Subject: long-range quadcopter for our catalogue

Hello,

We sell to FPV pilots, flying clubs and university field labs, and want a ready-built 7-inch long-range quadcopter in our catalogue. It ships without video equipment, because most customers already own it. We expect to sell 1,500 a year.

It flies on six-cell packs, 22.2 V, up to 8 Ah and 0.85 kg, strapped on top with 15 mm straps. Some pilots will sling a pack up to 45 mm wide underneath instead. It also carries an action camera of up to 0.18 kg. We want 22 N from each rotor in bursts of a few seconds, 20 minutes of hover on the largest pack, and control out to 10 km. It must be steady enough to film from. Without pack and cameras it should weigh under 900 g. With the propellers on and any tall aerial unscrewed, it must fit a case measuring 500 x 450 x 90 mm inside.

Customers will fit their own parts, so these sizes are fixed: three-blade propellers of 190.5 mm with a 5 mm bore; motors on four M3 screws on a 19 mm circle; boards on a 30.5 mm M3 square; XT60 battery plug; SMA aerials; flight cameras 20 mm wide with M2 side screws; video transmitters on 20, 25.5 or 30.5 mm squares; the three-prong action camera mount with its M5 screw; and a 25 mm square GPS module.

It will be crashed. An owner with hex keys and a soldering iron should be able to replace what broke without buying a new frame.

Our works cost has to stay below 270 dollars. We are a mid-sized maker with machining, printing, moulding, sheet metal, plastics and woodworking under one roof and our own electronics line. Foundries, composite, rubber and motor-parts suppliers are within reach.

Regards,
Product manager

**Design reasoning**

**What 22 N at each corner asks**

Four rotors at 22 N give 88 N. I budget 764 g for the aircraft, so with the 0.85 kg pack and the 0.18 kg camera it weighs 1.79 kg. Full throttle is then 88 / 1.79 = 49 m/s², and that is my load case: the pack presses on its deck with 42 N and the action camera on its mount with 9 N. In hover each rotor gives only 4.4 N.

**Keeping the blades off the body**

The blades turn about 47 mm above the ground, level with the deck, so the body has to lie between the discs. A square layout with 213 mm between motors leaves 213 - 190.5 = 22.5 mm between left and right discs. A cage round a 20 mm camera is already 35 mm wide, so the blades would hit it. I keep 213 mm from front to rear and set the motors 260 mm apart across. That opens 69.5 mm between the discs and leaves more than 12 mm from blade to body. The swept size is 450.5 by 403.5 mm.

**Arms that can be replaced**

A one-piece frame is the simplest to cut. It takes about 300 by 240 mm of thick sheet, though, and one broken corner scraps it all. Four separate arms win. Each is clamped between a 2.5 mm bottom plate and a 3 mm clamp plate by two M3 screws driven from below. The left arm is the right one turned over, so there are two patterns, not four.

The rear arm is the worse. Its weakest section, 14 by 6 mm, lies 105 mm from the motor: 22 x 105 / (14 x 6² / 6) = 28 MPa.

Carbon plate is the obvious material, and much the stiffer. It also costs several times as much, shields aerials and conducts where a lead chafes. The cost aim decides for phenolic laminate, which bears about 100 MPa in bending. I pay in stiffness. With a modulus of 8 GPa and a 110 mm lever to the clamp plate's edge, the rear arm bends about 22 x 110³ / (3 x 8000 x 234) = 5 mm at full thrust. I estimate that it rings near 40 Hz, which is low for the flight controller to work against. This is the design's weakest choice.

The bottom plate alone is limp between the arm roots. At its 46 mm waist its second moment is 46 x 2.5³ / 12 = 60 mm⁴. Two side bars, 7.3 by 6 mm in section, add 131 mm⁴ each, together more than four times the plate's own. They are half-lapped under ears of the plate, so they do not rise into the electronics' room.

All these pieces are flat and routed. At 1,500 a year that needs no tooling, only inside corners that a small cutter can reach, here mostly 1.3 mm in radius.

**The motors**

Propellers sit directly on outrunner motors; a gearbox would add mass and wear. The winding gives 1280 rpm/V, so 28,400 rpm unloaded at 22.2 V and, I estimate, 20,000 rpm under full load. A 900 rpm/V winding would reach 20,000 rpm only with no load at all.

At full throttle a motor draws 38 A. With 0.0075 N m per ampere that is 0.29 N m, against 0.26 N m steady and 0.41 N m peak, so it is for bursts. Hover needs about a fifth of it.

We buy wound stators, magnets and 684 bearings, and turn the base and bell from 7075 aluminium. The steel flux ring is 1.43 mm thick, and the magnets run 0.23 mm from the stator. The propeller's pull goes through the shaft's lower screw and an O ring into the lower bearing, whose outer ring bears up against a shoulder in the base. No press fit carries thrust. The 420 stainless shaft is hardened and ground where it slides in the bearings.

**Current and leads**

One four-channel speed controller sits on the 30.5 mm square, with the flight controller above it on the same screws, both in soft grommets. Four separate controllers on the arms would add mass where the arms can least bear it.

Full throttle takes 4 x 38 = 152 A, below the 170 A at which the board cuts off. The XT60 bears 60 A without end, and hover takes about 17 A. The battery leads are 12 AWG and pass through an anti-spark module. Each motor's three 18 AWG leads run along the arm under a sawn PVC channel.

The video transmitter gets a bay behind the boards, 37 by 37 mm and 18 mm high, with all three hole squares. The leads cross above it.

**Nose and tail**

The flight camera hangs between two milled 7075 cheeks, 6 mm thick, in soft silicone seats. Casting the cheeks would need a tool, and they would still need machining for their many threads. The cheeks run back to posts between clamp plate and deck, so they also carry the front of the deck. The nose cover and the action camera mount screw to their sloping top.

The tail block carries the battery plug, the whip aerial, two seats for video aerials and the GPS hinge. It leans back 17.5 degrees, which takes the whip away from the pack. The second control aerial is on the nose, so the body does not hide both at once.

The GPS cradle tilts through 89 degrees, because the aircraft flies nose down and the patch should still face the sky. It is held by friction. Cradle and module weigh about 25 g, 14 mm from the pivot, and need 0.025 x 49 x 14 = 17 N mm at full throttle. A 50 N squeeze on two soft faces, at a 3 mm radius and a friction of 0.4, gives 120 N mm.

Tail block, cradle, feet, camera mount and nose aerial holder are moulded in TPU. They take the knocks, and with 6,000 feet a year a mould costs less per piece than printing. The PC-ABS side panels are moulded as well.

The deck narrows to 42 mm at two places. There the panels stop 6 mm and 4 mm below it, so that straps can pass. EPDM pads above and below grip the pack.

**Putting it together**

Press nuts go into the bottom plate first, then side bars, arms and clamp plates. The power parts and the preassembled tail block follow, then motors and feet, boards and leads, cage, panels and deck. The guard plate for a slung pack is taped under the belly pad for delivery. Propellers come last, after the motors have been tested without them.

The owner peels the guard plate off before the first flight, because there it covers the openings under the speed controller. A label on the plate must say so; it isn't in the model yet.

To change an arm, the owner takes off the deck and flight controller, unsolders three leads, removes the wire cover, motor, foot and both screws at the root, and draws the arm out sideways.

**Check against the request**

- 22 N a rotor: the arms bear it at 28 MPa. The thrust itself is to be tested.
- Steady enough to film: to be tested, and doubtful. If tuning cannot cope with 5 mm of bend and 40 Hz, the same outlines must be cut from carbon plate, at a higher cost.
- Hover of 20 minutes: 8 Ah x 0.8 / 17 A = 22.6 minutes, an estimate to be tested with video equipment aboard, whose weight and current it leaves out. With the guard plate under a slung pack it is about 22.
- Under 900 g: likely, but not shown. The budget is 764 g, yet a sum by pieces comes nearer 800 g, and the guard plate adds 34 g at delivery and when a pack is slung underneath. That makes 834 g, so the first one is to be weighed.
- Case: met, at 450.5 x 403.5 x 72 mm with the whip off.
- Control to 10 km: to be tested.
- Pack on top with 15 mm straps, and action camera: seats provided for 0.85 and 0.18 kg; their hold is to be tested. The front strap is tight, with only 2 mm of height between the deck and an aerial lead. That lead must be laid lower if the strap rubs it.
- Pack underneath: the width is met, with 53 mm between the side bars at their closest. Straps go up through the 4 to 6 mm gaps beside the plate and over the bars; their hold is to be tested. The aircraft then stands on the pack, not on its feet, and a stone could pierce a cell and start a fire. So a guard plate of 3 mm phenolic laminate, 166 by 50 mm, goes under the pack. The same straps hold it and lie in notches in its edges. It covers a pack 45 mm wide and up to 166 mm long; a longer one must not be slung. Before release, its thickness is to be tested on stones with a dummy pack.
- Fixed interfaces: met. The camera seats are 20.4 mm apart. The webs between the two larger transmitter squares are only 0.8 mm, so their holes must be drilled with care.
- Repair: missed by two tools. Besides hex keys and a soldering iron it takes 5.5 and 8 mm spanners for the lock nuts, and soldering means lifting the flight controller. Both spanners must go in the box, and aren't on the parts list yet.
- 1,500 a year: the processes suit it, but the capacity isn't shown. It takes 6,000 motor bases, 6,000 bells and 3,000 cheeks, whose machine hours are to be worked out against what our works has free.
- Works cost: not costed, so the 270 dollars stay open until materials, bought parts and labour have been summed, before release. Phenolic laminate, flat routed parts, shared arms and a single speed controller serve it.

One more weak spot is heat. The speed controller is meant for 80 A steady, but I do not rely on that until its temperature has been measured in the propellers' draught. A slung pack and its guard plate close the openings under it, so it is to be measured with them in place as well. Full throttle has to stay a matter of seconds, and the pilot's restraint is not enough for that: 152 A can burn the plug without reaching the cut-off. So the flight controller brings the draw down to 60 A after a few seconds, still over three times what hover takes, and refuses another burst until the plug has cooled. Both times are to be set from measured temperatures before release.

design.py (build123d, millimetres) builds the pieces and their assembly, and ends with product, the parts list, where each made piece names the folder of its shop programs. Its other words: bodies: what moves as one, the first standing still; joins: how the copies of a body hold; joints: a tree, each at 0 in the pose drawn; holds_by: the pair that keeps a setting, or hand, or load; stops: copies that meet at the end of a range; cables: drawn only; order: each copy with the way it comes from, and how far; show: about six seconds of the product at work; carries: the load of its use; yearly: how many are made in a year; spec: the ratings, loads, sizes and flows of such a product; drives: what moves each axis; tools: tool points with their payload; balances: it walks, flies, swims or balances. Part 1 of 2:

FILE: design.py
"""7-inch long-range quadcopter, without video equipment. The nose points to -y, the aircraft's left side is +x."""
import functools
import math

from build123d import *


# ---------------------------------------------------------------- levels of the frame
PLATE_T, CLAMP_T, ARM_T, PAD_T = 2.5, 3, 6, 2
STANDOFF_L, STANDOFF_D = 21, 5
ARM_Z = 17                                    # underside of the arms, top of the bottom plate
BELLY_Z = ARM_Z - PLATE_T
CLAMP_Z = ARM_Z + ARM_T
SHELF_Z = CLAMP_Z + CLAMP_T
ROOF_Z = SHELF_Z + STANDOFF_L
DECK_Z = ROOF_Z + PLATE_T
M3_HOLE, M2_HOLE, PRESS_NUT_HOLE, PRESS_NUT_H = 3.2, 2.2, 4.2, 1.5
ROUTED_R, EDGE_R = 1.3, 0.8                   # inside and outside corners of the routed plates
DRAFT = 1                                     # of the mould's cores, in degrees
PITCH = {2: 0.4, 2.5: 0.45, 3: 0.5, 5: 0.8}

# ---------------------------------------------------------------- arms
MOTOR_X, MOTOR_Y = 130, 106.5
FRONT_SWEEP, REAR_SWEEP = -14.5, 24.5
MOTOR_PCD, MOTOR_RELIEF_D = 19, 8             # standard 19 mm M3 motor pattern
ARM_TIP = [(-17, 6), (-10.7, 11), (-4, 11), (-1.5, 9), (1.5, 9), (4, 11), (10, 10.6), (20.5, 6.3), (22.5, 3.5)]
ARM_TIP_SLOT = (15.5, 7, 3)                   # place, length, width
FRONT_ROOT = [(38, -75.5), (36, -72.5), (24, -71.5), (18, -69), (8, -69), (5, -73), (0.1, -73), (0.1, -84), (8, -89),
              (21, -92.5), (29, -92.3), (35, -90.8), (39, -90.2)]              # between the plates
REAR_ROOT = [(29.5, 68.5), (21, 71), (8, 68), (0.1, 62), (0.1, 49), (5, 49), (8, 45), (22, 43.5), (36.3, 47.5), (37.5, 56.7)]
FRONT_BOLT, REAR_BOLT = (33, -78), (30, 53.3)
FRONT_POST, MID_POST, REAR_POST = (14, -78.4), (18, -13.2), (14.6, 63.2)
COVER_W, COVER_H, COVER_WALL = 10.6, 4, 1
FRONT_COVER, REAR_COVER = (22, 64), (26, 77)  # start from the motor axis, length

# ---------------------------------------------------------------- side bars
BAR_Y, BAR_X0, BAR_X1, BAR_HALF = MID_POST[1], 29, 36.3, 58
BAR_END_LAP, BAR_MID_LAP, LAP_PLAY = 47.8, 6.3, 0.1       # half laps under the bottom plate's ears
BAR_BOLTS = [(32.5, -52.7), (31.8, 0), (32.5, 52.7)]
BAR_HALF_OUTLINE = [(BAR_X1 + 1.2, BAR_MID_LAP), (BAR_X1, 9), (BAR_X1, BAR_HALF - 4), (BAR_X1 + 0.7, BAR_HALF), (27.5, BAR_HALF),
                    (27.5, BAR_END_LAP + 1), (BAR_X0, BAR_END_LAP - 2), (BAR_X0, 9), (26.5, BAR_MID_LAP - 1)]

# ---------------------------------------------------------------- plates and pads: left halves, from nose to tail
TAIL_EDGE = [(21, 72), (15.7, 100)]
BOTTOM_OUTLINE = [(6, -138), (9.5, -142), (9.5, -156), (17, -156), (17.5, -131), (19, -128), (20, -95), (29, -92.3), (35, -90.8),
                  (37.5, -87), (38, -76), (BAR_X1, BAR_Y - BAR_END_LAP), (27.5, BAR_Y - BAR_END_LAP), (25, -58.5), (25, -22),
                  (27.5, BAR_Y - BAR_MID_LAP), (37.5, BAR_Y - BAR_MID_LAP), (37.5, BAR_Y + BAR_MID_LAP), (27, BAR_Y + BAR_MID_LAP),
                  (23, -4.5), (23, 32.5), (27, BAR_Y + BAR_END_LAP), (BAR_X1, BAR_Y + BAR_END_LAP), (37.8, 56), (29.5, 68.5), *TAIL_EDGE]
BOTTOM_WINDOWS = [[(3, -54), (9, -50), (9, -37), (3, -33)], [(3, 76), (11, 76), (9, 93), (3, 93)]]
FRONT_CLAMP_OUTLINE = [(9, -89.5), (12, -92.8), (29, -92.3), (35, -90.8), (37.5, -87), (38, -75.5), (36, -72.5), (24, -71.5), (18, -69)]
REAR_CLAMP_OUTLINE = [(8, 45), (22, 43.5), (36.3, 47.5), (37.1, 55), (31.5, 58.5), (26.5, 69.3), *TAIL_EDGE]
TOP_OUTLINE = [(8, -84.5), (11, -92), (18.5, -92), (21.7, -87), (24.3, -68), (21, -65.5), (21, -22), (24.5, -18.5), (24.5, -8), (21, -4.5),
               (21, 41), (24, 44), (24, 57), (19.5, 60), (17, 73.5), (12, 72), (8.5, 65.5)]
PAD_OUTLINE = [(8, -84.5), (9.5, -87.5), (17.5, -87.5), (21.7, -84), (24, -68), (20.7, -65.5), (20.7, -22), (24.3, -18.5), (24.3, -8),
               (20.7, -4.5), (20.7, 41), (23.5, 44), (23.5, 55), (19, 58), (8, 52)]
PAD_SLOTS = [[(4.7, -67.5), (11.7, -63.5), (11.7, -16.8), (8.5, -18), (7.3, -22.3), (4.7, -23.5)],
             [(4.7, -10), (7.3, -9), (8.5, -5.5), (11.7, -4.3), (11.7, 50.5), (4.7, 46.5)]]
PAD_HOLE = 6
BELLY_PAD_OUTLINE = [(18.5, -96), (25.5, -92), (25.5, -70), (22, -66), (22, -22), (24.5, -19), (24.5, -7), (22, -4), (22, 40), (24, 43), (24, 66), (18, 70)]
# The guard plate is as long as the belly pad; its notches take the 15 mm straps
GUARD_OUTLINE = [(25, -96), (25, -50), (23, -48), (23, -32), (25, -30), (25, 4), (23, 6), (23, 22), (25, 24), (25, 70)]
VIDEO_Y, VIDEO_BAY = 22, 37                               # the video transmitter's bay, free for 18 above the plate
VIDEO_PATTERNS = [(20, M2_HOLE), (25.5, M2_HOLE), (30.5, M3_HOLE)]       # its three standard squares

# ---------------------------------------------------------------- board stack
STACK_Y, STACK_PITCH, BOARD_T, BOARD_HOLE = -43.5, 30.5, 1.6, 4          # standard 30.5 mm M3 square
BOARD_R, FC_W, FC_SOCKET_Y = 2, 40, 16.5
ESC_OUTLINE = [(21.5, -25.5), (21.5, 26.5), (14.5, 26.5), (14.5, 44.5)]    # left half; the battery's tab lies between the middle standoffs
FC_OUTLINE = [(FC_W / 2, -FC_W / 2), (FC_W / 2, FC_W / 2)]
GROMMET_D, GROMMET_FOOT, GROMMET_H, SPACER_L = 6, 4.2, 7, 5
STACK_Z, STACK_STEP = ARM_Z + PRESS_NUT_H, SPACER_L + GROMMET_H
ESC_Z = STACK_Z + SPACER_L + GROMMET_FOOT
FC_Z = ESC_Z + STACK_STEP
PHASE_X, PHASE_Y, BATTERY_PADS = 19.4, (21.3, 8.85, 2.95), [(1.5, 25), (0, 36)]       # solder pads, from the stack's middle; plus, then minus
PHASE_HOLE, BATTERY_HOLE, LEG_HOLE = 2.4, 4.5, 1
FC_SOCKETS = {"harness": 6.3, "receiver": 6.5, "buzzer": -8.3, "video": -1, "gps": 7.3}           # x; the first two at the front edge
CAPACITOR_D, CAPACITOR_L, CAPACITOR_SEAT, LEG_D, LEG_REACH, LEG_PADS = 10, 25, 6, 0.6, 2.5, (2.5, 42.5)
CAPACITOR_Y = STACK_Y + LEG_PADS[1] - LEG_REACH - CAPACITOR_L            # it lies in a slot under the tab, its legs to the rear
CAPACITOR_Z = ARM_Z + math.sqrt(CAPACITOR_D ** 2 - CAPACITOR_SEAT ** 2) / 2
TIE_W, TIE_T, TIE_Y, TIE_SLOT = 2.5, 1, -12, (2.8, 5)
RECEIVER, RECEIVER_Y = (14, 21, 4.5), -110
SPARK, SPARK_Y = (18, 22, 12), 59
BUZZER_D, BUZZER_H, BUZZER_AT = 9, 5.5, (-12.5, -3)
BELLY_PAD_WINDOWS = [(STACK_Y, 18, 22), (TIE_Y, 18, 7), (VIDEO_Y, VIDEO_BAY, VIDEO_BAY)]        # y, width, length

# ---------------------------------------------------------------- camera cage: outlines are (y, z)
CAGE_X, CHEEK_T, CAGE_SCREW_X = 11.5, 6, 14
CAGE_SLOPE, CAGE_TOP = 6, (-123.2, 49.7)
CAGE = Location((0, *CAGE_TOP), (CAGE_SLOPE, 0, 0))       # the sloping top of the cheeks
COVER_SCREWS, FORK_SCREWS = (-20, -7), (7, 20)            # along the slope; equal steps, so that cover and fork can be swapped
CHEEK_BOLTS = (-151.5, -99.5)
CHEEK_THREAD, POST_THREAD, TAP_ROOM = 6.2, 7.5, 1
POST_FRONT, POST_REAR = FRONT_POST[1] - 3, FRONT_POST[1] + 3             # each cheek ends in a post between clamp plate and top plate


def cage_top(y):
    return y, CAGE_TOP[1] + (y - CAGE_TOP[0]) * math.tan(math.radians(CAGE_SLOPE))


CHEEK_NOSE = [cage_top(-150), (-155.5, 43), (-161, 23.5), (-155, ARM_Z)]
CHEEK_OUTLINE = [*CHEEK_NOSE, (-96, ARM_Z), (-96, 28), (-92, 32.5), (POST_FRONT - 3.5, 32.5), (POST_FRONT, 29), (POST_FRONT, SHELF_Z), (POST_REAR, SHELF_Z),
                 (POST_REAR, ROOF_Z), (-93, ROOF_Z), cage_top(-99)]
CHEEK_CHAMFER = 2
CAMERA_WINDOWS = [[(-148.5, 34), (-147, 40.5), (-140.5, 43.5), (-134, 40.5), (-134, 34)],
                  [(-149.5, 31), (-150.3, 25.8), (-144.5, 20.3), (-137.5, 21.3), (-135.5, 31)]]
WINDOW_R, RIM_DEPTH = 1.4, 1.2
WINDOW_RIMS = [[(-132.5, 34), (-132.5, 41.5), (-140.5, 45), (-149, 42), (-152, 34), (-154, 25), (-145, 18.8), (-136.3, 20), (-133.8, 31), (-148, 31), (-148, 34)],
               [(-126, 46), (-122.3, 42.3), (-108, 42.3), (-108, 46.3), (-118.5, 46.3), (-121, 48.5), (-124, 48.3)]]      # round the windows and their bar; from the post's screw to the vent
CHEEK_RECESSES = [[(-128.5, 40.3), (-124, 34.3), (-98, 34.3), (-98, 40.3)], [(-129.5, 32.3), (-124.5, 25.3), (-98, 25.3), (-98, 32.3)],
                  [(-130, 23.3), (-126, 18.8), (-103, 18.8), (-103, 23.3)]]
RECESS_DEPTH = 3.5
CHEEK_VENT = [(-113, 42.3), (-99.5, 42.3), (-107.5, 48), (-113, 46.3)]
CAGE_POST, CAGE_POST_D, POST_SEAT_D, POST_SEAT_DEPTH = (-122.3, 45.3), 4.5, 4.4, 2.5
PANEL_SCREW = (-84, 37)
INSERT_FLANGE, INSERT_PAD, INSERT_PLUG, INSERT_SQUEEZE = 0.8, 1.3, 4, 0.2             # the pads leave the standard 20 mm between them for the camera
INSERT_OUTLINE = [(-152.5, 24.5), (-145, 18.5), (-135.5, 19.3), (-131.5, 34), (-131.5, 42), (-140.5, 45), (-149, 42)]
# Middle, length and angle. A camera takes two screws a side, or one at the end of the upper slot, which runs further down for it
CAMERA_SLOTS = [((-138.8, 37.5), 7, -38), ((-143, 24), 5.5, -15)]

HOOD_FRONT, HOOD_REAR, HOOD_FLANGE, HOOD_WALL, HOOD_SIDE = -28.5, -0.2, 1.6, 1.2, 60     # nose cover, on the slope
HOOD_ROOF = ((5.6, 7), (6.8, 10.6))                       # half width and height, at its front and rear
HOOD_OUTLINE = [(9.8, HOOD_FRONT), (17.2, -23), (17.5, -4), (13, HOOD_REAR)]

FORK_FLANGE, FORK_AXIS, FORK_HOLE = 3.5, (17, 13.4), 5.3  # standard three-prong action camera mount, M5
FORK_PRONG, FORK_SLOT, FORK_HALF, FORK_SLOT_FLOOR, FORK_SLOT_FROM = 3, 3.2, 8.7, 5.8, 7
FORK_SIDE = [(0, 0), (0, 12.8), (2, 13.5), (8, 15.3), (13.5, 20.5), (20.5, 20.5), (25.5, 16), (27.3, 11.5), (27.3, 0)]
FORK_BASE = [(12.5, 0), (18, 0.5), (18, 10.5), (16.3, 12), (16.3, 15), (18, 16.5), (18, 23.5), (11, 27.3)]
FORK_HOOD = [(7.8, 12.8), (11.8, 7.5), (11.8, 0)]
FORK_NUT_AF, FORK_NUT_BOSS, FORK_RECESS_D, FORK_CHAMFER = 8.1, 11.2, 11, 0.8

ANTENNA_AT, ANTENNA_BOSS_D, ANTENNA_STEM = (-161, 10.7), 5, (12, 30)       # the lead's stem: length, rise
HOLDER_X0, HOLDER_X1, HOLDER_SKIRT, HOLDER_FLOOR, HOLDER_CHAMFER = 11, 17.5, 19.5, 3, 0.8
HOLDER_BORE, HOLDER_SLIT, HOLDER_LIP = 4.7, 2.8, (8, 9.5, -143)          # the lip in the plate's notch: from x, to x, rear end
HOLDER_SIDE = [(-156.2, BELLY_Z), (-156.2, 17.8), (-159.5, 21), (-163, 20), (-165.5, BELLY_Z), (-165.5, 8), (-162.5, 5), (-145, 5), (-139.5, BELLY_Z)]
HOLDER_SKIRT_SIDE = [(-156.2, BELLY_Z), (-156.2, 7), (-151, 5), (-145, 5), (-139.5, BELLY_Z)]
HOLDER_BRIDGE = [(-146, BELLY_Z), (-146, 10.5), (-141.8, 10.5), (-139.5, BELLY_Z)]

# ---------------------------------------------------------------- side panels: outlines are (y, z)
PANEL_WALL, PANEL_GROOVE = 2, 0.7
PANEL_SEAT, SCOOP, SCOOP_RAMP = CAGE_X + CHEEK_T + 1.8, (-94, -80, 35, 41), 1.7       # the floor of the scoop round the front screw: x; y from, to; z from, to
PANEL_INNER = [(17.7, -103), (20, -92), (22.5, -70), (22.5, -7), (20.7, -4), (20.7, 40), (22.3, 44), (22.3, 66)]     # plan of the inner face
PANEL_TABS = [(BAR_Y, 22.5, 7), (38.5, 20.7, 3)]          # y, inner x, length; they stand in the bottom plate
PANEL_OUTLINE = [(-99, ARM_Z), (-102, 24), (-94.5, ROOF_Z), (-67, ROOF_Z), (-66, 41), (-22, 41), (-18, 44), (-18, ROOF_Z), (-5, ROOF_Z),
                 (-4, 43), (41, 43), (44, ROOF_Z), (64, ROOF_Z), (63.5, 41), (60, 36), (64, 31.5), (47, 31.5), (42.5, 27), (42.5, ARM_Z),
                 (-69.5, ARM_Z), (-69.5, 29.5), (-71.5, 31.5), (-90, 31.5), (-94, 27), (-95, ARM_Z)]
PANEL_WINDOWS = [[(3, 21), (29, 21), (29, 26), (3, 26)], [(4.5, 29.7), (25, 29.7), (31.5, 36.5), (31.5, 39), (11, 39), (4.5, 33)]]
USB_NOTCH = (-42.5, 13, 39.3)                             # y, width, floor: the way of a USB-C plug through the left panel
PANEL_BADGE = [(-58, 30), (-33, 30), (-27, 39.3), (-56, 39.3), (-58, 37.5)]
PANEL_LIP = [(-67, 39.8), (-21.5, 39.8), (-21.5, 41), (-66, 41)]
PANEL_BAND, PANEL_PROUD = [(-67, ARM_Z), (-17.5, ARM_Z), (-17.5, 25.5), (-19.5, 27.5), (-65, 27.5), (-67, 25.5)], 0.5
PILLAR, PILLAR_PROUD = [(2.8, ARM_Z), (2.8, 27), (6, 30), (6, 36.5), (3.5, 39.5), (3.5, ROOF_Z)], 1       # half of it, beside the middle standoff
PANEL_GROOVES = [(-42.3, 47, 18.6, 5, PANEL_PROUD), (BAR_Y, 12, 31.2, 3, PILLAR_PROUD), (47, 5, 33, 5, 0)]        # y, length, lowest z, count, height of their face
GROOVE_W, GROOVE_PITCH = 0.9, 1.9
VENT_T, VENT_X = 1, 22.7
VENT_OUTLINE = [(-2.5, 31), (1, 28), (33, 28), (39, 37.5), (39, 41), (37.5, 42.5), (3, 42.5), (-2.5, 37)]
VENT_SCREWS, VENT_SCREW_HOLE, VENT_PILOT = [(35.3, 39), (1, 34)], 2.4, 1.8
VENT_SLOT, VENT_FIRST, VENT_PITCH, VENT_SLOTS = (11, 1.5), (8.5, 34.3), 4.6, 5

# ---------------------------------------------------------------- tail: plug, whip and block lean back together
TAIL_LEAN, TAIL_TOP = 17.5, (86.5, 60)
TAIL = Location((0, *TAIL_TOP), (-TAIL_LEAN, 0, 0))       # on the top of the battery plug's tower
TAIL_BODY, TAIL_SHOULDER = [(22, 61.5), (21.5, 72), (18.5, 92)], 2.5
TAIL_SLEEVES = [(16, 58.5), (19.5, 61.5), (19.5, 68)]     # closed round the rear standoffs over their whole length
TAIL_RIDGE = (8, 66, 2)                                   # in the top plate's notch: half width, front end, height
TOWER_PLAN, TOWER_WALL, TOWER_CHAMFER = [(7, -10), (14, -8.5), (17.5, -4.5), (17.5, 7), (13, 9.5)], 3.5, 2
TOWER_FACET, PLUG_SCREW_SEAT = (13.5, 4.5), (5.2, 1.4)    # from x, and down; diameter and depth
WHIP_A, WHIP_SEAT, WHIP_WALL = 17.7, -3, 2.5              # behind the plug; its seat below the tower's top
WHIP_PLAN = [(10, 8), (9, 21), (5, 25)]
SIDE_SEAT_X, SIDE_SEAT_A, SIDE_SEAT_TILT, SIDE_SEAT_B = 14.5, 16.5, 25, -9
SIDE_SEAT_PLAN = [(18.5, 8.5), (21, 11), (21, 20), (17, 23.5), (8, 25)]
SIDE_SEAT_WALL, SIDE_SEAT_ROOM, SIDE_SEAT_REACH = 3, 10, 45             # the room under the wall takes a socket's hexagon, whose corners bite into it
TAIL_ROOM = [(9.5, -32), (9.5, -7), (14.5, -6), (14.5, 6), (12.5, 20.5), (6, 22.3)]
TAIL_CEILING, TOWER_ROOM, WHIP_ROOM = ROOF_Z - 3, (27.6, 11), (11, 10.5)
TAIL_RECESS, TAIL_RECESS_X = [(60, 41), (69, 42), (73, 35), (66, 28.5), (60, 28.5)], TAIL_SLEEVES[-1][0]
BOOM_PLAN, BOOM_Z0, BOOM_Z1, BOOM_ROOM = [(13, 100), (10, 121)], 19, 31, (6, 29)
SMA_HOLE, SMA_D = 6.5, 6.35                               # standard SMA bulkhead, 1/4-36 thread
SMA_STUD, SMA_PLUG = 8, 5                                 # the socket above its seat; the whip's thread, whose floor tightens on the socket's face
XT60, XT60_EARS, XT60_SCREW_HOLE = (15.8, 8.2), 10.25, 2.7              # standard XT60 panel plug
GPS_PIVOT, GPS_TILT, GPS_LUG, GPS_EAR = (135, 23.5), 18, 7, 13.4
GPS_EAR_SIDE = [(-17, -4.5), (-14, 7.5), (0, 5.5), (3, 4.5), (5.3, 1), (4.5, -4), (-5, -5.5)]      # from the pivot; its top corner is the cradle's stop
GPS_EAR_PLAN = [(10, 116.5), (GPS_EAR, 123), (GPS_EAR, 142)]
GPS = Location((0, *GPS_PIVOT), (-GPS_TILT, 0, 0))
CRADLE_PLAN, CRADLE_Z0, CRADLE_Z1 = [(13.5, -16.5), (17, -12), (15.7, 18), (13.5, 20)], 6, 20.6
CRADLE_HEEL = [(12, CRADLE_Z0), (14.5, 1.5), (19, 1.5), (20, CRADLE_Z0)]
GPS_SIZE, GPS_AT, GPS_H, GPS_PATCH_H = 25, 3.4, 8.6, 4    # standard 25 mm patch antenna
CRADLE_NOTCH, CRADLE_SQUEEZE, LEAD_SLOT = 15, 0.4, (7, -12)             # the lead goes down through a slot: width, rear end
CRADLE_CORNER, CRADLE_CHAMFER = (13.7, 7), 0.8            # the seat is wider at its corners: half width, length
HEAD_SEAT = 11.4                                          # the pivot's nut stands on the left ear, free for a spanner

# ---------------------------------------------------------------- feet: along the arm, across it, from its underside
FOOT_PLAN = [(11, 12.2), (16, 10.6), (22.7, 8), (26.3, 4.4)]
FOOT_CUP_PLAN = [(11, 11.2), (16, 9.8), (22.3, 7.4), (25.7, 4.1)]
FOOT_SOLE, FOOT_CUP, FOOT_LIP = 2.5, 5, 2.6
FOOT_SOLE_PLAN, FOOT_GUSSET = [(2.5, 10.5), (11, 11.2)], (3.2, 7)        # half width, depth
FOOT_LEG, FOOT_TOE = [(11.5, 4), (13, 5.3), (23, 5.3), (24, 4)], [(15.3, 3.8), (16.5, 5), (22.8, 5), (23.7, 3.8)]
HEAD_ROOM_D = 6.2

# ---------------------------------------------------------------- motor 2809, from the top of the arm
BELL_D, BELL_BORE, BELL_Z0, BELL_Z1, BELL_RIM_Z, BELL_UNDER, BELL_CHAMFER = 34.2, 33.4, 6, 21, 20.2, 18.3, 0.8
SPOKES, SPOKE_W, WINDOW_R0, WINDOW_R1, WINDOW_Z0 = 6, 1.6, 7.2, 15.2, 18
RING_BORE, RING_Z1, GLUE = 30.5, 16.5, 0.04
MAGNETS, MAGNET_W, MAGNET_T, MAGNET_Z0, MAGNET_H = 14, 5.4, 1, 7.3, 10
COMB_BORE, NOTCH_W, NOTCH_END, NOTCH_R = 28.8, MAGNET_W + 0.1, 16.45, 1.25          # the bell's notches space the magnets and stop them
STATOR_D, STATOR_H, STATOR_Z0, TEETH, TOOTH_W, YOKE_D, SHOE_T = 28, 9, 7.5, 12, 2.6, 14.4, 0.9
COIL_W, COIL_OVER = 3.9, 1.4
BASE_T, LOBE_D, BASE_HUB_D, TUBE_D, SHOULDER_D, TUBE_Z1, BASE_BORE, BASE_MOUTH = 4, 6.4, 15, 11, 13, 16.5, 7.6, 9.6
BEARING_ID, BEARING_OD, BEARING_W, INNER_RING_D, BEARING_Z0 = 4, 9, 4, 5.6, 3.3      # standard bearing 684
BEARING_SEAT, BALL_D, BALL_CIRCLE = BEARING_OD - 0.01, 1.6, (BEARING_ID + BEARING_OD) / 2
JOURNAL_D = BEARING_ID - 0.01                             # it slides in the inner rings, which the O ring preloads
SHAFT_Z0, SHAFT_Z1, COLLAR_D, STUD_D, STUD_PRESS, SHAFT_HOLLOW = 2.5, 36, 7, 5, 0.03, (2, 8)
RELIEF_D, RELIEF_Z0, RELIEF_Z1, SHAFT_THREAD, SHAFT_DRILLED = 3.9, 24, 26, 5.5, 7
ORING_CORD, WASHER_T = 1, 0.5
PROP_HUB_D, PROP_HUB_H, PROP_ANGLES = 14, 7, (-91, -87.5, -91, -88)
# radius, leading and trailing edge across the blade, middle height, blade angle, thickness: 190.5 mm across, 94 mm pitch
BLADE = [(4.5, 4, -4, 3.5, 30, 3.2), (12, 5.5, -5.3, 3.4, 26, 2.4), (25, 7, -7, 3.5, 25, 1.9), (38, 7.3, -8.2, 3.4, 21.5, 1.6),
         (51, 6.3, -8, 3.4, 16.3, 1.4), (65, 4.8, -7.3, 3.3, 13, 1.2), (78, 3.4, -6.4, 3.2, 10.9, 1), (88, 2.2, -5.7, 3.1, 9.6, 0.8),
         (92.5, 0.9, -5.4, 3, 9.2, 0.7), (95.1, -2.6, -5.2, 2.7, 9, 0.5)]

UP = (Align.CENTER, Align.CENTER, Align.MIN)
DOWN = (Align.CENTER, Align.CENTER, Align.MAX)
FLIP = Rotation(0, 180, 0)
TAIL_PLANE = Plane(TAIL)


# ================================================================ sketches and cutters that several pieces share
def across(half):
    """A whole outline from its half at +x."""
    return [*half, *[(-x, y) for x, y in reversed(half)]]


def along(half):
    """A whole outline from its half at +y."""
    return [*half, *[(x, -y) for x, y in reversed(half)]]


def pair(*points):
    """Each point and its mirror image on the right side."""
    return [(side * x, *rest) for x, *rest in points for side in (1, -1)]


def square(pitch, y):
    return pair((pitch / 2, y - pitch / 2), (pitch / 2, y + pitch / 2))


def profile(points, outside=0.0, inside=0.0, plane=Plane.XY):
    """A polygon on a plane, its outside and inside corners rounded."""
    corners = [Vector(p) for p in points]
    if sum(a.cross(b).Z for a, b in zip(corners, corners[1:] + corners[:1])) < 0:
        corners.reverse()
    bends = []                                            # where each corner's arc starts and ends, and its radius
    for a, b, c in zip(corners[-1:] + corners, corners, corners[1:] + corners[:1]):
        into, out = (b - a).normalized(), (c - b).normalized()
        turn = math.atan2(into.cross(out).Z, into.dot(out))
        radius = (outside if turn > 0 else inside) if abs(turn) > 0.05 else 0
        reach = radius * math.tan(abs(turn) / 2)
        bends.append((b - into * reach, b + out * reach, math.copysign(radius, -turn)))
    with BuildSketch(plane) as sketch:
        with BuildLine():
            for (start, end, radius), following in zip(bends, bends[1:] + bends[:1]):
                if radius:
                    RadiusArc(start, end, radius)
                Line(end, following[0])
        make_face()
    return sketch.sketch


def side(x):
    """The upright plane at x, on which points are (y, z)."""
    return Plane.YZ.offset(x)


def level(z):
    return Plane.XY.offset(z)


def turned(points):
    """A solid of revolution about z, from points (radius, z)."""
    with BuildPart() as solid:
        revolve(profile(points, plane=Plane.XZ), Axis.Z)
    return solid.part


def drafted(points, plane, depth, angle=DRAFT):
    """A core that is smallest on the plane, and grows along its normal or, with a negative depth, against it."""
    small = profile(points)
    large = offset(small, abs(depth) * math.tan(math.radians(angle)), kind=Kind.INTERSECTION, mode=Mode.PRIVATE)
    with BuildPart() as core:
        loft([plane * small, plane.offset(depth) * large], ruled=True)
    return core.part


def oblong(width, length, y=0.0):
    return across([(width / 2, y - length / 2), (width / 2, y + length / 2)])


def tapped(d, thread, drilled):
    """A blind tapped hole, down from z = 0, with the drill's point."""
    core = (d - PITCH[d]) / 2
    return turned([(0, 0), (d / 2, 0), (d / 2, -thread), (core, -thread), (core, -drilled), (0, -drilled - 0.6 * core)])


def hexagon(across_flats, plane=Plane.XY, turn=0):
    with BuildSketch(plane) as sketch:
        RegularPolygon(across_flats / 2, 6, major_radius=False, rotation=turn)
    return sketch.sketch


def motor_place(sweep):
    """The left motor's axis on the floor, with x along its arm."""
    return Location((MOTOR_X, math.copysign(MOTOR_Y, sweep), 0), (0, 0, sweep))


def on_arm(sweep, points):
    """Points of the frame, as seen from the motor along its arm."""
    return [tuple((motor_place(sweep).inverse() * Pos(*p)).position)[:2] for p in points]


MOTOR_HOLES = [(MOTOR_PCD / 2 * math.cos(math.radians(a)), MOTOR_PCD / 2 * math.sin(math.radians(a))) for a in (45, -45, 135, -135)]
POSTS = pair(FRONT_POST, MID_POST, REAR_POST)
STACK = square(STACK_PITCH, STACK_Y)
BAR_NUTS = pair(*[(x, BAR_Y + y) for x, y in BAR_BOLTS])


def make_bottom_plate():
    with BuildPart() as plate:
        extrude(profile(across(BOTTOM_OUTLINE), EDGE_R, ROUTED_R), PLATE_T)
        for window in BOTTOM_WINDOWS:
            for hand in (1, -1):
                extrude(profile([(hand * x, y) for x, y in window], ROUTED_R), PLATE_T, mode=Mode.SUBTRACT)
        with BuildSketch():
            with Locations((0, CAPACITOR_Y + CAPACITOR_L / 2)):
                RectangleRounded(CAPACITOR_SEAT, CAPACITOR_L + 2 * ROUTED_R, ROUTED_R)
            with Locations(*pair(((CAPACITOR_D + TIE_SLOT[0]) / 2, TIE_Y))):
                SlotOverall(TIE_SLOT[1], TIE_SLOT[0], rotation=90)
            for y, x, length in PANEL_TABS:
                with Locations(*pair((x + PANEL_WALL / 2, y))):
                    SlotCenterToCenter(length, PANEL_WALL + 0.3, rotation=90)
            with Locations(*STACK, *BAR_NUTS):
                Circle(PRESS_NUT_HOLE / 2)
            with Locations(*POSTS, *pair(FRONT_BOLT, REAR_BOLT, *[(CAGE_SCREW_X, y) for y in CHEEK_BOLTS])):
                Circle(M3_HOLE / 2)
            for pitch, hole in VIDEO_PATTERNS:
                with Locations(*square(pitch, VIDEO_Y)):
                    Circle(hole / 2)
        extrude(amount=PLATE_T, mode=Mode.SUBTRACT)
    return plate.part


def clamp_plate(outline, post, bolt):
    with BuildPart() as plate:
        extrude(profile(across(outline), EDGE_R, ROUTED_R), CLAMP_T)
        with Locations(*pair(post)):
            Hole(M3_HOLE / 2)
        with Locations(*pair(bolt)):
            Hole(PRESS_NUT_HOLE / 2)
    return plate.part


def make_front_clamp_plate():
    return clamp_plate(FRONT_CLAMP_OUTLINE, FRONT_POST, FRONT_BOLT)


def make_rear_clamp_plate():
    return clamp_plate(REAR_CLAMP_OUTLINE, REAR_POST, REAR_BOLT)


def make_top_plate():
    with BuildPart() as plate:
        extrude(profile(across(TOP_OUTLINE), EDGE_R, ROUTED_R), PLATE_T)
        with Locations(*POSTS):
            Hole(M3_HOLE / 2)
    return plate.part


def arm(sweep, root, screws):
    """The left and the right arm are one piece, turned over. The two roots end at the centre line."""
    with BuildPart() as bar:
        extrude(profile(along(ARM_TIP) + on_arm(sweep, root[::-1]), EDGE_R, ROUTED_R), ARM_T)
        with BuildSketch():
            Circle(MOTOR_RELIEF_D / 2)
            with Locations(*MOTOR_HOLES, *on_arm(sweep, screws)):
                Circle(M3_HOLE / 2)
            with Locations((ARM_TIP_SLOT[0], 0)):
                SlotOverall(*ARM_TIP_SLOT[1:])
        extrude(amount=ARM_T, mode=Mode.SUBTRACT)
    return bar.part


def make_front_arm():
    return arm(FRONT_SWEEP, FRONT_ROOT, [FRONT_POST, FRONT_BOLT])


def make_rear_arm():
    return arm(REAR_SWEEP, REAR_ROOT, [REAR_POST, REAR_BOLT])


def make_side_bar():
    with BuildPart() as bar:
        extrude(profile(along(BAR_HALF_OUTLINE), EDGE_R, ROUTED_R), ARM_T)
        with Locations((BAR_X0, 0, ARM_T)):
            Box(30, 2 * (BAR_MID_LAP + LAP_PLAY), PLATE_T, align=DOWN, mode=Mode.SUBTRACT)
            with GridLocations(0, 2 * (BAR_END_LAP - LAP_PLAY) + 20, 1, 2):
                Box(30, 20, PLATE_T, align=DOWN, mode=Mode.SUBTRACT)
        with Locations(*BAR_BOLTS):
            Hole(M3_HOLE / 2)
    return bar.part


def make_top_pad():
    with BuildPart() as pad:
        extrude(profile(across(PAD_OUTLINE), 0.5, 0.5), PAD_T)
        for slot in PAD_SLOTS:
            for hand in (1, -1):
                extrude(profile([(hand * x, y) for x, y in slot], 0.5, 0.5), PAD_T, mode=Mode.SUBTRACT)
        with Locations(*pair(FRONT_POST, MID_POST)):
            Hole(PAD_HOLE / 2)
    return pad.part


def make_belly_pad():
    """For a battery slung underneath; the screw heads lie in its holes."""
    with BuildPart() as pad:
        extrude(profile(across(BELLY_PAD_OUTLINE), 0.5, 0.5), PAD_T)
        with BuildSketch():
            for y, width, length in BELLY_PAD_WINDOWS:
                with Locations((0, y)):
                    RectangleRounded(width, length, 2)
            with Locations(*POSTS, *STACK):
                Circle(PAD_HOLE / 2)
        extrude(amount=PAD_T, mode=Mode.SUBTRACT)
    return pad.part


def make_guard_plate():
    """Strapped under a slung battery, it keeps stones off the cells. For delivery it is taped under the belly pad."""
    with BuildPart() as plate:
        extrude(profile(across(GUARD_OUTLINE), EDGE_R, ROUTED_R), CLAMP_T)
    return plate.part


SPACER_THREAD = {3: 8, 2: 6}


def standoff(d, length, thread):
    """Drilled through and tapped from both ends."""
    with BuildPart() as post:
        Cylinder(d / 2, length, align=UP)
        chamfer(post.edges().filter_by(GeomType.CIRCLE), 0.3)
        Hole((thread - PITCH[thread]) / 2)
        with Locations((0, 0, 0), (0, 0, length - SPACER_THREAD[thread])):
            Cylinder(thread / 2, SPACER_THREAD[thread], align=UP, mode=Mode.SUBTRACT)
    return post.part


def make_short_standoff():
    return standoff(STANDOFF_D, STANDOFF_L, 3)


def make_long_standoff():
    return standoff(STANDOFF_D, ROOF_Z - ARM_Z, 3)


def make_cage_post():
    return standoff(CAGE_POST_D, 2 * CAGE_X, 2)


WIRE_COVER = across([(COVER_W / 2 - COVER_WALL, COVER_H - COVER_WALL), (COVER_W / 2 - COVER_WALL, 0), (COVER_W / 2, 0),
                     (COVER_W / 2, COVER_H - 0.6), (COVER_W / 2 - 0.6, COVER_H)])


def wire_cover(length):
    with BuildPart() as cover:
        extrude(profile(WIRE_COVER, plane=side(0)), length)
    return cover.part


def make_front_wire_cover():
    return wire_cover(FRONT_COVER[1])


def make_rear_wire_cover():
    return wire_cover(REAR_COVER[1])


# ================================================================ camera cage
CHEEK_HOLES = [*[(CAGE * Pos(CAGE_SCREW_X, s), CHEEK_THREAD) for s in COVER_SCREWS + FORK_SCREWS],       # place, length of thread
               *[(Pos(CAGE_SCREW_X, y, ARM_Z) * FLIP, CHEEK_THREAD) for y in CHEEK_BOLTS],
               (Pos(*FRONT_POST, ROOF_Z), POST_THREAD), (Pos(*FRONT_POST, SHELF_Z) * FLIP, POST_THREAD)]


def cheek_outline(plane):
    return profile(CHEEK_OUTLINE, inside=2, plane=plane)


@functools.cache
def make_left_cheek():
    face = side(CAGE_X + CHEEK_T)
    with BuildPart() as cheek:
        extrude(cheek_outline(face), -CHEEK_T)
        for a, b in zip(CHEEK_NOSE, CHEEK_NOSE[1:]):      # the bright chamfer round the nose
            start, end = (face.from_local_coords(p) for p in (a, b))
            edge = Plane((start + end) / 2, x_dir=(1, 0, 0), z_dir=end - start)
            extrude(profile([(1, -CHEEK_CHAMFER - 1), (1, 1), (-CHEEK_CHAMFER - 1, 1)], plane=edge), (end - start).length / 2 + 6, both=True, mode=Mode.SUBTRACT)
        for pockets, depth in ((CAMERA_WINDOWS, CHEEK_T), ([CHEEK_VENT], CHEEK_T), (WINDOW_RIMS, RIM_DEPTH), (CHEEK_RECESSES, RECESS_DEPTH)):
            for pocket in pockets:
                extrude(profile(pocket, WINDOW_R, WINDOW_R, face), -depth, mode=Mode.SUBTRACT)
        with Locations(face.location * Pos(*CAGE_POST)):
            CounterBoreHole(M2_HOLE / 2, POST_SEAT_D / 2, POST_SEAT_DEPTH)
        with Locations(face.location * Pos(*PANEL_SCREW)):
            Hole(1)                                       # tapped M2
        for place, length in CHEEK_HOLES:
            with Locations(place):
                add(tapped(3, length, length + TAP_ROOM), mode=Mode.SUBTRACT)
    return cheek.part


def make_right_cheek():
    return mirror(make_left_cheek(), Plane.YZ)


@functools.cache
def make_left_insert():
    """Soft seat of the flight camera: two plugs fill the cheek's windows."""
    face = side(CAGE_X)
    with BuildPart() as insert:
        extrude(profile(INSERT_OUTLINE, 1, plane=face), -INSERT_FLANGE)
        for window in CAMERA_WINDOWS:
            with BuildSketch(face):
                add(profile(window, WINDOW_R))
                offset(amount=INSERT_SQUEEZE)
            extrude(amount=INSERT_PLUG)
            extrude(profile(window, WINDOW_R, plane=face), -INSERT_PAD)
        with BuildSketch(face):
            for middle, length, angle in CAMERA_SLOTS:
                with Locations(middle):
                    SlotOverall(length, M2_HOLE, rotation=angle)
        extrude(amount=INSERT_PLUG, both=True, mode=Mode.SUBTRACT)
    return insert.part


def make_right_insert():
    return mirror(make_left_insert(), Plane.YZ)

def hood_section(y, wall=0.0):
    """Half width at the roof, height, and half width at the foot of the nose cover's hood, outside or a wall further in."""
    share = (y - HOOD_FRONT) / (HOOD_REAR - HOOD_FRONT)
    half, height = (a + (b - a) * share for a, b in zip(*HOOD_ROOF))
    lean = 1 / math.tan(math.radians(HOOD_SIDE))
    foot = half + height * lean - wall / math.sin(math.radians(HOOD_SIDE))
    return foot - (height - wall) * lean, height - wall, foot


def hood(wall=0.0):
    sections = []
    for y in (HOOD_FRONT, HOOD_REAR):
        half, height, foot = hood_section(y, wall)
        sections.append(profile(across([(half, height), (foot, 0)]), plane=Plane.XZ.offset(-y)))
    with BuildPart() as solid:
        loft(sections, ruled=True)
    return solid.part


def make_nose_cover():
    with BuildPart() as cover:
        extrude(profile(across(HOOD_OUTLINE)), HOOD_FLANGE)
        add(hood())
        add(hood(HOOD_WALL), mode=Mode.SUBTRACT)
        with Locations(*pair(*[(CAGE_SCREW_X, s) for s in COVER_SCREWS])):
            Hole(M3_HOLE / 2)
    return cover.part


def fork_pockets():
    """What the two side cores form: the screw's hole, the nut's pocket and the recess for its head."""
    with BuildPart() as pockets:
        with BuildSketch(side(0)):
            with Locations(FORK_AXIS):
                Circle(FORK_HOLE / 2)
        extrude(amount=40, both=True)
        extrude(Pos(0, *FORK_AXIS) * hexagon(FORK_NUT_AF, side(FORK_HALF - 0.5), 30), 32)
        with BuildSketch(side(0.8 - FORK_HALF)):
            with Locations(FORK_AXIS):
                Circle(FORK_RECESS_D / 2)
        extrude(amount=-32)
    return pockets.part


def fork_hollow():
    """Cored out from below"""
    with BuildPart() as hollow:
        extrude(profile(across([(5.5, 9.5), (9.5, 3), (9.5, 0)]), plane=Plane.XZ), -4.5)
    return hollow.part


def make_camera_fork():
    s, h = FORK_AXIS
    with BuildPart() as prongs:
        extrude(profile(FORK_SIDE, plane=side(0)), FORK_HALF, both=True)
        chamfer([edge for face in prongs.faces().filter_by(Axis.X) for edge in face.edges() if edge.center().Z > 0], FORK_CHAMFER)
    with BuildPart() as fork:
        extrude(profile(across(FORK_BASE)), FORK_FLANGE)
        chamfer(fork.edges().group_by(Axis.Z)[-1], FORK_CHAMFER)
        add(prongs.part)
        extrude(profile(across(FORK_HOOD), plane=Plane.XZ), -3)
        for hand in (1, -1):                              # gussets from the prongs down to the flanges
            extrude(profile([(hand * 8, 13), (hand * 8, FORK_FLANGE), (hand * 15.5, FORK_FLANGE)], plane=Plane.XZ.offset(-10.5)), -3)
        extrude(profile([(s - 7.3, FORK_FLANGE), (s - 7.3, h + 3), (s, h + 7), (s + 7.3, h + 3), (s + 7.3, FORK_FLANGE)], plane=side(FORK_HALF)), FORK_NUT_BOSS - FORK_HALF)
        with Locations(*pair(((FORK_PRONG + FORK_SLOT) / 2, FORK_SLOT_FROM))):      # drafted, with their standard width at the screw
            add(drafted(oblong(FORK_SLOT - 0.1, 30, 15), level(FORK_SLOT_FLOOR), 20, DRAFT / 2), mode=Mode.SUBTRACT)
        add(fork_hollow(), mode=Mode.SUBTRACT)
        add(fork_pockets(), mode=Mode.SUBTRACT)
        with Locations(*pair(*[(CAGE_SCREW_X, s, FORK_FLANGE) for s in FORK_SCREWS])):
            Cylinder(M3_HOLE / 2, FORK_FLANGE, align=DOWN, mode=Mode.SUBTRACT)
            Cylinder(HEAD_ROOM_D / 2 - 0.15, 20, align=UP, mode=Mode.SUBTRACT)
    return fork.part


def holder_bore():
    """It squeezes the antenna's boss, which snaps in from below through a flared slit"""
    slit = across([(HOLDER_SLIT / 2, 0), (HOLDER_SLIT / 2, -3.7), (HOLDER_SLIT / 2 + 1.5, -6.3)])
    with BuildPart() as bore:
        with BuildSketch(side(0)):
            with Locations(ANTENNA_AT):
                Circle(HOLDER_BORE / 2)
                add(profile(slit))
        extrude(amount=60, both=True)
    return bore.part


def make_antenna_holder():
    x0, x1, rear = HOLDER_LIP
    with BuildPart() as holder:
        extrude(profile(HOLDER_SIDE, plane=side(HOLDER_X0)), HOLDER_X1 - HOLDER_X0)
        chamfer([edge for face in holder.faces().filter_by(Axis.X) for edge in face.edges() if edge.center().Y < HOLDER_SIDE[0][0] - 1], HOLDER_CHAMFER)
        extrude(profile([(HOLDER_SIDE[0][0], ARM_Z), (HOLDER_SIDE[0][0], BELLY_Z - 2), (rear, BELLY_Z - 2), (rear, ARM_Z)], plane=side(x0)), x1 - x0)
        extrude(profile(HOLDER_SKIRT_SIDE, plane=side(x1)), HOLDER_SKIRT - x1)
        extrude(profile(HOLDER_BRIDGE, plane=side(0)), HOLDER_X0)
        with Locations((CAGE_SCREW_X, CHEEK_BOLTS[0], BELLY_Z - HOLDER_FLOOR)):
            Cylinder(M3_HOLE / 2, HOLDER_FLOOR, align=UP, mode=Mode.SUBTRACT)
            Cylinder(HEAD_ROOM_D / 2, 10, align=DOWN, mode=Mode.SUBTRACT)
        mirror(about=Plane.YZ)
        add(holder_bore(), mode=Mode.SUBTRACT)
    return holder.part


# ================================================================ side panels
def panel_band(x0, x1):
    """The upright slab from x0 to x1 outside the panel's inner face."""
    with BuildPart() as band:
        extrude(profile([(x + x0, y) for x, y in PANEL_INNER] + [(x + x1, y) for x, y in reversed(PANEL_INNER)]), 60)
    return band.part


def scoop(wall=0.0):
    """The hollow round the panel's front screw, which ramps out toward the rear; or its back, a wall further in."""
    front, rear, low, high = SCOOP
    sections = []
    for out in (0, 8):
        more = wall + out / 5
        corners = [(front - more, low - more), (rear + wall + out * SCOOP_RAMP, low - more), (rear + wall + out * SCOOP_RAMP, high + more), (front - more, high + more)]
        sections.append(profile(corners, plane=side(PANEL_SEAT - wall + out)))
    with BuildPart() as hollow:
        loft(sections)
    return hollow.part


def panel_grooves(y, length, z, count, proud):
    """Ribs and fins, as grooves in the outer face."""
    with BuildPart() as grooves:
        with BuildSketch(side(0)):
            with Locations(*[(y, z + k * GROOVE_PITCH) for k in range(count)]):
                Rectangle(length, GROOVE_W)
        extrude(amount=30)
        add(panel_band(PANEL_WALL + proud - PANEL_GROOVE, 5), mode=Mode.INTERSECT)
    return grooves.part


@functools.cache
def side_panel():
    face = side(PANEL_INNER[2][0] + PANEL_WALL)
    with BuildPart() as panel:
        add(scoop(PANEL_SEAT - CAGE_X - CHEEK_T))
        add(panel_band(-10, 1), mode=Mode.INTERSECT)
        add(panel_band(0, PANEL_WALL))
        extrude(profile(PANEL_OUTLINE, plane=side(0)), 30, mode=Mode.INTERSECT)
        add(scoop(), mode=Mode.SUBTRACT)
        extrude(profile(PANEL_BADGE, 0.8, plane=face), 0.6)
        for outline in (PANEL_LIP, PANEL_BAND):
            extrude(profile(outline, plane=face), PANEL_PROUD)
        extrude(profile([(BAR_Y + dy, z) for dy, z in across(PILLAR)], plane=face), PILLAR_PROUD, taper=20)
        for row in PANEL_GROOVES:
            add(panel_grooves(*row), mode=Mode.SUBTRACT)
        for y, x, length in PANEL_TABS:
            with Locations((x + PANEL_WALL / 2, y, ARM_Z)):
                Box(PANEL_WALL, length, PLATE_T - 0.2, align=DOWN)
        with BuildSketch(side(VENT_X - PANEL_WALL)):      # bosses of the vent plate's screws
            with Locations(*VENT_SCREWS):
                Circle(2.4)
        extrude(amount=-4, taper=2)
        for window in PANEL_WINDOWS:
            extrude(profile(window, 0.8, plane=side(0)), 30, mode=Mode.SUBTRACT)
        with BuildSketch(side(0)):
            with Locations(*VENT_SCREWS):
                Circle(VENT_PILOT / 2)
            with Locations(PANEL_SCREW):
                Circle(M2_HOLE / 2)
        extrude(amount=30, mode=Mode.SUBTRACT)
    return panel.part


def make_left_panel():
    y, width, floor = USB_NOTCH
    with BuildPart() as panel:
        add(side_panel())
        with Locations((PANEL_INNER[2][0], y, floor)):
            Box(10, width, 10, align=UP, mode=Mode.SUBTRACT)
    return panel.part


def make_right_panel():
    return mirror(side_panel(), Plane.YZ)


def make_vent_plate():
    with BuildPart() as plate:
        extrude(profile(VENT_OUTLINE, 1), VENT_T)
        with BuildSketch():
            with Locations(*[(VENT_FIRST[0] + k * VENT_PITCH, VENT_FIRST[1]) for k in range(VENT_SLOTS)]):
                SlotOverall(*VENT_SLOT, rotation=47)
            with Locations(*VENT_SCREWS):
                Circle(VENT_SCREW_HOLE / 2)
        extrude(amount=VENT_T, mode=Mode.SUBTRACT)
    return plate.part


# ================================================================ tail
def tail_level(b):
    return TAIL_PLANE.offset(b)


def xt60_outline(plane, play=0.0):
    x, y = XT60[0] / 2 + play, XT60[1] / 2 + play
    return profile([(x, y), (x, -y), (2.6 - x, -y), (-x, 2.6 - y), (-x, y - 2.6), (2.6 - x, y)], plane=plane)


SIDE_SEATS = [TAIL * Pos(hand * SIDE_SEAT_X, SIDE_SEAT_A, SIDE_SEAT_B) * Rot(0, hand * SIDE_SEAT_TILT, 0) for hand in (1, -1)]


def tail_room():
    """What the lower core forms: the room for plug, sockets and leads, the channel in the boom and the gap between the ears"""
    with BuildPart() as room:
        add(drafted(across(TAIL_ROOM), tail_level(-8), -70))
        add(drafted(oblong(2 * BOOM_ROOM[0], 28, 29), tail_level(-8), -70))
        ceiling = [(20, TAIL_CEILING), (100, TAIL_CEILING), (100, BOOM_ROOM[1]), (160, BOOM_ROOM[1]), (160, -40), (20, -40)]
        extrude(profile(ceiling, plane=side(-30)), 60, mode=Mode.INTERSECT)
        add(drafted(oblong(*TOWER_ROOM), tail_level(-TOWER_WALL), -74))
        add(drafted(oblong(*WHIP_ROOM, WHIP_A - 0.5), tail_level(WHIP_SEAT - WHIP_WALL), -72))
        extrude(profile(across([(GPS_LUG, 42), (GPS_LUG, 70)]), plane=tail_level(0)), -80)
    return room.part


def tail_holes():
    """What the upper core forms: the holes of the plug, its sunk screws and the whip's socket."""
    with BuildPart() as holes:
        extrude(xt60_outline(tail_level(30), 0.1), -30 - TOWER_WALL)
        with Locations(tail_level(30)):
            with Locations(*pair((XT60_EARS + 0.25, 0))):
                Cylinder(XT60_SCREW_HOLE / 2, 30 + TOWER_WALL, align=DOWN)
                Cylinder(PLUG_SCREW_SEAT[0] / 2, 30 + PLUG_SCREW_SEAT[1], align=DOWN)
            with Locations((0, WHIP_A)):
                Cylinder(SMA_HOLE / 2, 30 - WHIP_SEAT + WHIP_WALL, align=DOWN)
    return holes.part


def tail_moulding():
    y, z = GPS_PIVOT
    upright = Plane(TAIL * Plane.XZ.location)
    with BuildPart() as seats:                            # the ribs under the side seats, their tops tilted outward
        extrude(profile(across(SIDE_SEAT_PLAN), plane=tail_level(0)), -45)
        drop = math.tan(math.radians(SIDE_SEAT_TILT))
        gable = across([(8, SIDE_SEAT_B + (SIDE_SEAT_X - 8) * drop), (25, SIDE_SEAT_B - (25 - SIDE_SEAT_X) * drop), (25, -45)])
        extrude(profile(gable, plane=upright), -30, mode=Mode.INTERSECT)
    with BuildPart() as tower:
        extrude(profile(across(TOWER_PLAN), plane=tail_level(0)), -25)
        chamfer(tower.faces().sort_by(Axis(TAIL_PLANE.origin, TAIL_PLANE.z_dir))[-1].edges(), TOWER_CHAMFER)
        x, down = TOWER_FACET
        extrude(profile(across([(x - 4, down), (x + 8, -2 * down), (x + 8, -30)]), plane=upright), 15, both=True, mode=Mode.INTERSECT)
    with BuildPart() as ears:
        extrude(profile([(y + a, z + b) for a, b in GPS_EAR_SIDE], plane=side(0)), GPS_EAR, both=True)
        extrude(profile(across(GPS_EAR_PLAN)), ROOF_Z, mode=Mode.INTERSECT)
    with BuildPart() as block:
        add(seats.part)
        add(tower.part)
        extrude(profile(across(WHIP_PLAN), plane=tail_level(WHIP_SEAT)), -40)
        split(bisect_by=level(SHELF_Z), keep=Keep.TOP)
        shoulder = profile(across(TAIL_BODY), plane=level(ROOF_Z - TAIL_SHOULDER))
        extrude(shoulder, TAIL_SHOULDER - STANDOFF_L)
        loft([shoulder, profile(across([(x - TAIL_SHOULDER, y) for x, y in TAIL_BODY]), plane=level(ROOF_Z))], ruled=True)
        extrude(profile(across(TAIL_SLEEVES), plane=level(SHELF_Z)), STANDOFF_L)
        half, front, height = TAIL_RIDGE
        extrude(profile([(-half, ROOF_Z), (half, ROOF_Z), (0, ROOF_Z + height)], plane=Plane.XZ.offset(-front)), -10)
        extrude(profile(across(TAIL_EDGE), plane=level(ARM_Z)), ARM_T)   # fills the gap between the two plates
        extrude(profile(across(BOOM_PLAN), plane=level(BOOM_Z0)), BOOM_Z1 - BOOM_Z0)
        add(ears.part)
        add(tail_room(), mode=Mode.SUBTRACT)
        add(tail_holes(), mode=Mode.SUBTRACT)
        for hand in (1, -1):
            extrude(profile(TAIL_RECESS, plane=side(hand * TAIL_RECESS_X)), hand * 5, mode=Mode.SUBTRACT)
        with Locations(side(-HEAD_SEAT).location * Pos(y, z)):
            Cylinder(HEAD_ROOM_D / 2, 5, align=DOWN, mode=Mode.SUBTRACT)
            Cylinder(M3_HOLE / 2, 30, align=UP, mode=Mode.SUBTRACT)
    return block.part


def make_tail_block():
    """The sleeves are drilled for the standoffs. The seats of the video antennas are drilled square to their faces, and opened up from inside."""
    with BuildPart() as block:
        add(tail_moulding())
        with Locations(*pair((*REAR_POST, SHELF_Z))):
            Cylinder(STANDOFF_D / 2, STANDOFF_L, align=UP, mode=Mode.SUBTRACT)
        r, hole, mouth = SIDE_SEAT_ROOM / 2, SMA_HOLE / 2, -SIDE_SEAT_WALL - SIDE_SEAT_REACH
        with Locations(*SIDE_SEATS):
            add(turned([(0, 0), (hole, 0), (hole, 0.6 * (r - hole) - SIDE_SEAT_WALL), (r, -SIDE_SEAT_WALL), (r, mouth), (0, mouth)]), mode=Mode.SUBTRACT)
    return block.part


def cradle_pocket():
    """The module's seat, the room for the parts under its board, and the way of its plug and lead."""
    seat, size, (half, length) = level(CRADLE_Z1 - GPS_H), GPS_SIZE - CRADLE_SQUEEZE, CRADLE_CORNER
    with BuildPart() as pocket:
        add(drafted(oblong(size, size, GPS_AT), seat, 30))
        for end in (1, -1):
            add(drafted(oblong(2 * half, length, GPS_AT + end * (size - length) / 2), seat, 30))
        add(drafted(oblong(GPS_SIZE - 4, GPS_SIZE - 4, GPS_AT), seat.offset(-3.5), 3.5))
        add(drafted(oblong(CRADLE_NOTCH, 15, -15), seat, 30))
        add(drafted(oblong(LEAD_SLOT[0], 10, LEAD_SLOT[1] - 5), level(CRADLE_Z0), 30))
    return pocket.part


def make_gps_cradle():
    with BuildPart() as cradle:
        extrude(profile(across(CRADLE_PLAN), plane=level(CRADLE_Z0)), CRADLE_Z1 - CRADLE_Z0)
        chamfer(cradle.edges().group_by(Axis.Z)[-1], CRADLE_CHAMFER)
        with BuildSketch(side(0)):
            Circle(4.5)
            with Locations((0, CRADLE_Z0 / 2)):
                Rectangle(9, CRADLE_Z0)
        extrude(amount=GPS_LUG, both=True)
        extrude(profile(CRADLE_HEEL, plane=side(0)), GPS_LUG, both=True)
        with Locations(side(0)):
            Cylinder(M3_HOLE / 2, 2 * GPS_LUG, mode=Mode.SUBTRACT)
        add(cradle_pocket(), mode=Mode.SUBTRACT)
    return cradle.part


# ================================================================ feet
def foot_pockets():
    """The room for the arm's tip, the screw holes, and the core in the leg"""
    with BuildPart() as pockets:
        extrude(profile(along([(-5, 11), *ARM_TIP[5:]]), EDGE_R), 30)
        with Locations((18.5, 0)):
            add(drafted(oblong(4, 5), level(4 - ARM_Z), ARM_Z - 4))
        with Locations(*MOTOR_HOLES[:2]):
            Cylinder(M3_HOLE / 2, FOOT_SOLE, align=DOWN)
    return pockets.part


def make_foot():
    (half, depth), inner = FOOT_GUSSET, FOOT_SOLE_PLAN[0][0]
    with BuildPart() as foot:
        loft([profile(along(FOOT_PLAN), plane=level(ARM_T)), profile(along(FOOT_CUP_PLAN), plane=level(-FOOT_CUP))], ruled=True)
        extrude(profile(along(FOOT_SOLE_PLAN)), -FOOT_SOLE)
        loft([profile(along(FOOT_LEG), plane=level(-FOOT_CUP)), profile(along(FOOT_TOE), plane=level(-ARM_Z))], ruled=True)
        extrude(profile([(inner, -FOOT_SOLE), (14, -FOOT_SOLE), (14, -depth)], plane=Plane.XZ), half, both=True)
        loft([profile(along([(21, 8), *FOOT_PLAN[2:]]), plane=level(ARM_T)), profile(along([(21, 6), (22.7, 6), (25, 3.6)]), plane=level(ARM_T + FOOT_LIP))], ruled=True)
        add(foot_pockets(), mode=Mode.SUBTRACT)
    return foot.part


# ================================================================ motor
def base_outline():
    with BuildSketch() as sketch:
        Circle(BASE_HUB_D / 2)
        for turn in (45, -45):
            SlotCenterToCenter(MOTOR_PCD, LOBE_D, rotation=turn)
        fillet([v for v in sketch.vertices() if abs(Vector(v).length - BASE_HUB_D / 2) < 0.01], 3)
    return sketch.sketch


def make_motor_base():
    seat, upper = BEARING_SEAT / 2, TUBE_Z1 - BEARING_W
    with BuildPart() as base:
        extrude(base_outline(), BASE_T)
        add(turned([(0, BASE_T), (SHOULDER_D / 2, BASE_T), (SHOULDER_D / 2, STATOR_Z0), (TUBE_D / 2, STATOR_Z0), (TUBE_D / 2, TUBE_Z1 - 0.3),
                    (TUBE_D / 2 - 0.3, TUBE_Z1), (0, TUBE_Z1)]))
        add(turned([(0, 0), (BASE_MOUTH / 2, 0), (BASE_MOUTH / 2, BEARING_Z0 - 0.3), (seat, BEARING_Z0), (seat, BEARING_Z0 + BEARING_W),
                    (BASE_BORE / 2, BEARING_Z0 + BEARING_W), (BASE_BORE / 2, upper), (seat, upper), (seat, TUBE_Z1 - 0.3), (seat + 0.3, TUBE_Z1),
                    (0, TUBE_Z1)]), mode=Mode.SUBTRACT)
        with Locations(*MOTOR_HOLES):
            Hole(1.5)                                     # tapped M3
    return base.part


def bell_windows():
    with BuildSketch(level(BELL_Z1)) as sketch:
        Circle(WINDOW_R1)
        Circle(WINDOW_R0, mode=Mode.SUBTRACT)
        with PolarLocations(WINDOW_R1 / 2 + 1, SPOKES):
            Rectangle(WINDOW_R1, SPOKE_W, mode=Mode.SUBTRACT)
        fillet(sketch.vertices(), 1.6)
    return sketch.sketch


BELL_CROWN = [(PROP_HUB_D / 2, BELL_Z1), (BELL_D / 2 - BELL_CHAMFER, BELL_RIM_Z), (BELL_D / 2, BELL_RIM_Z - BELL_CHAMFER)]


def bell_notch():
    with BuildSketch(level(RING_Z1)) as sketch:
        with Locations((NOTCH_END, 0)):
            RectangleRounded(4, NOTCH_W, NOTCH_R, align=(Align.MAX, Align.CENTER))
    return sketch.sketch
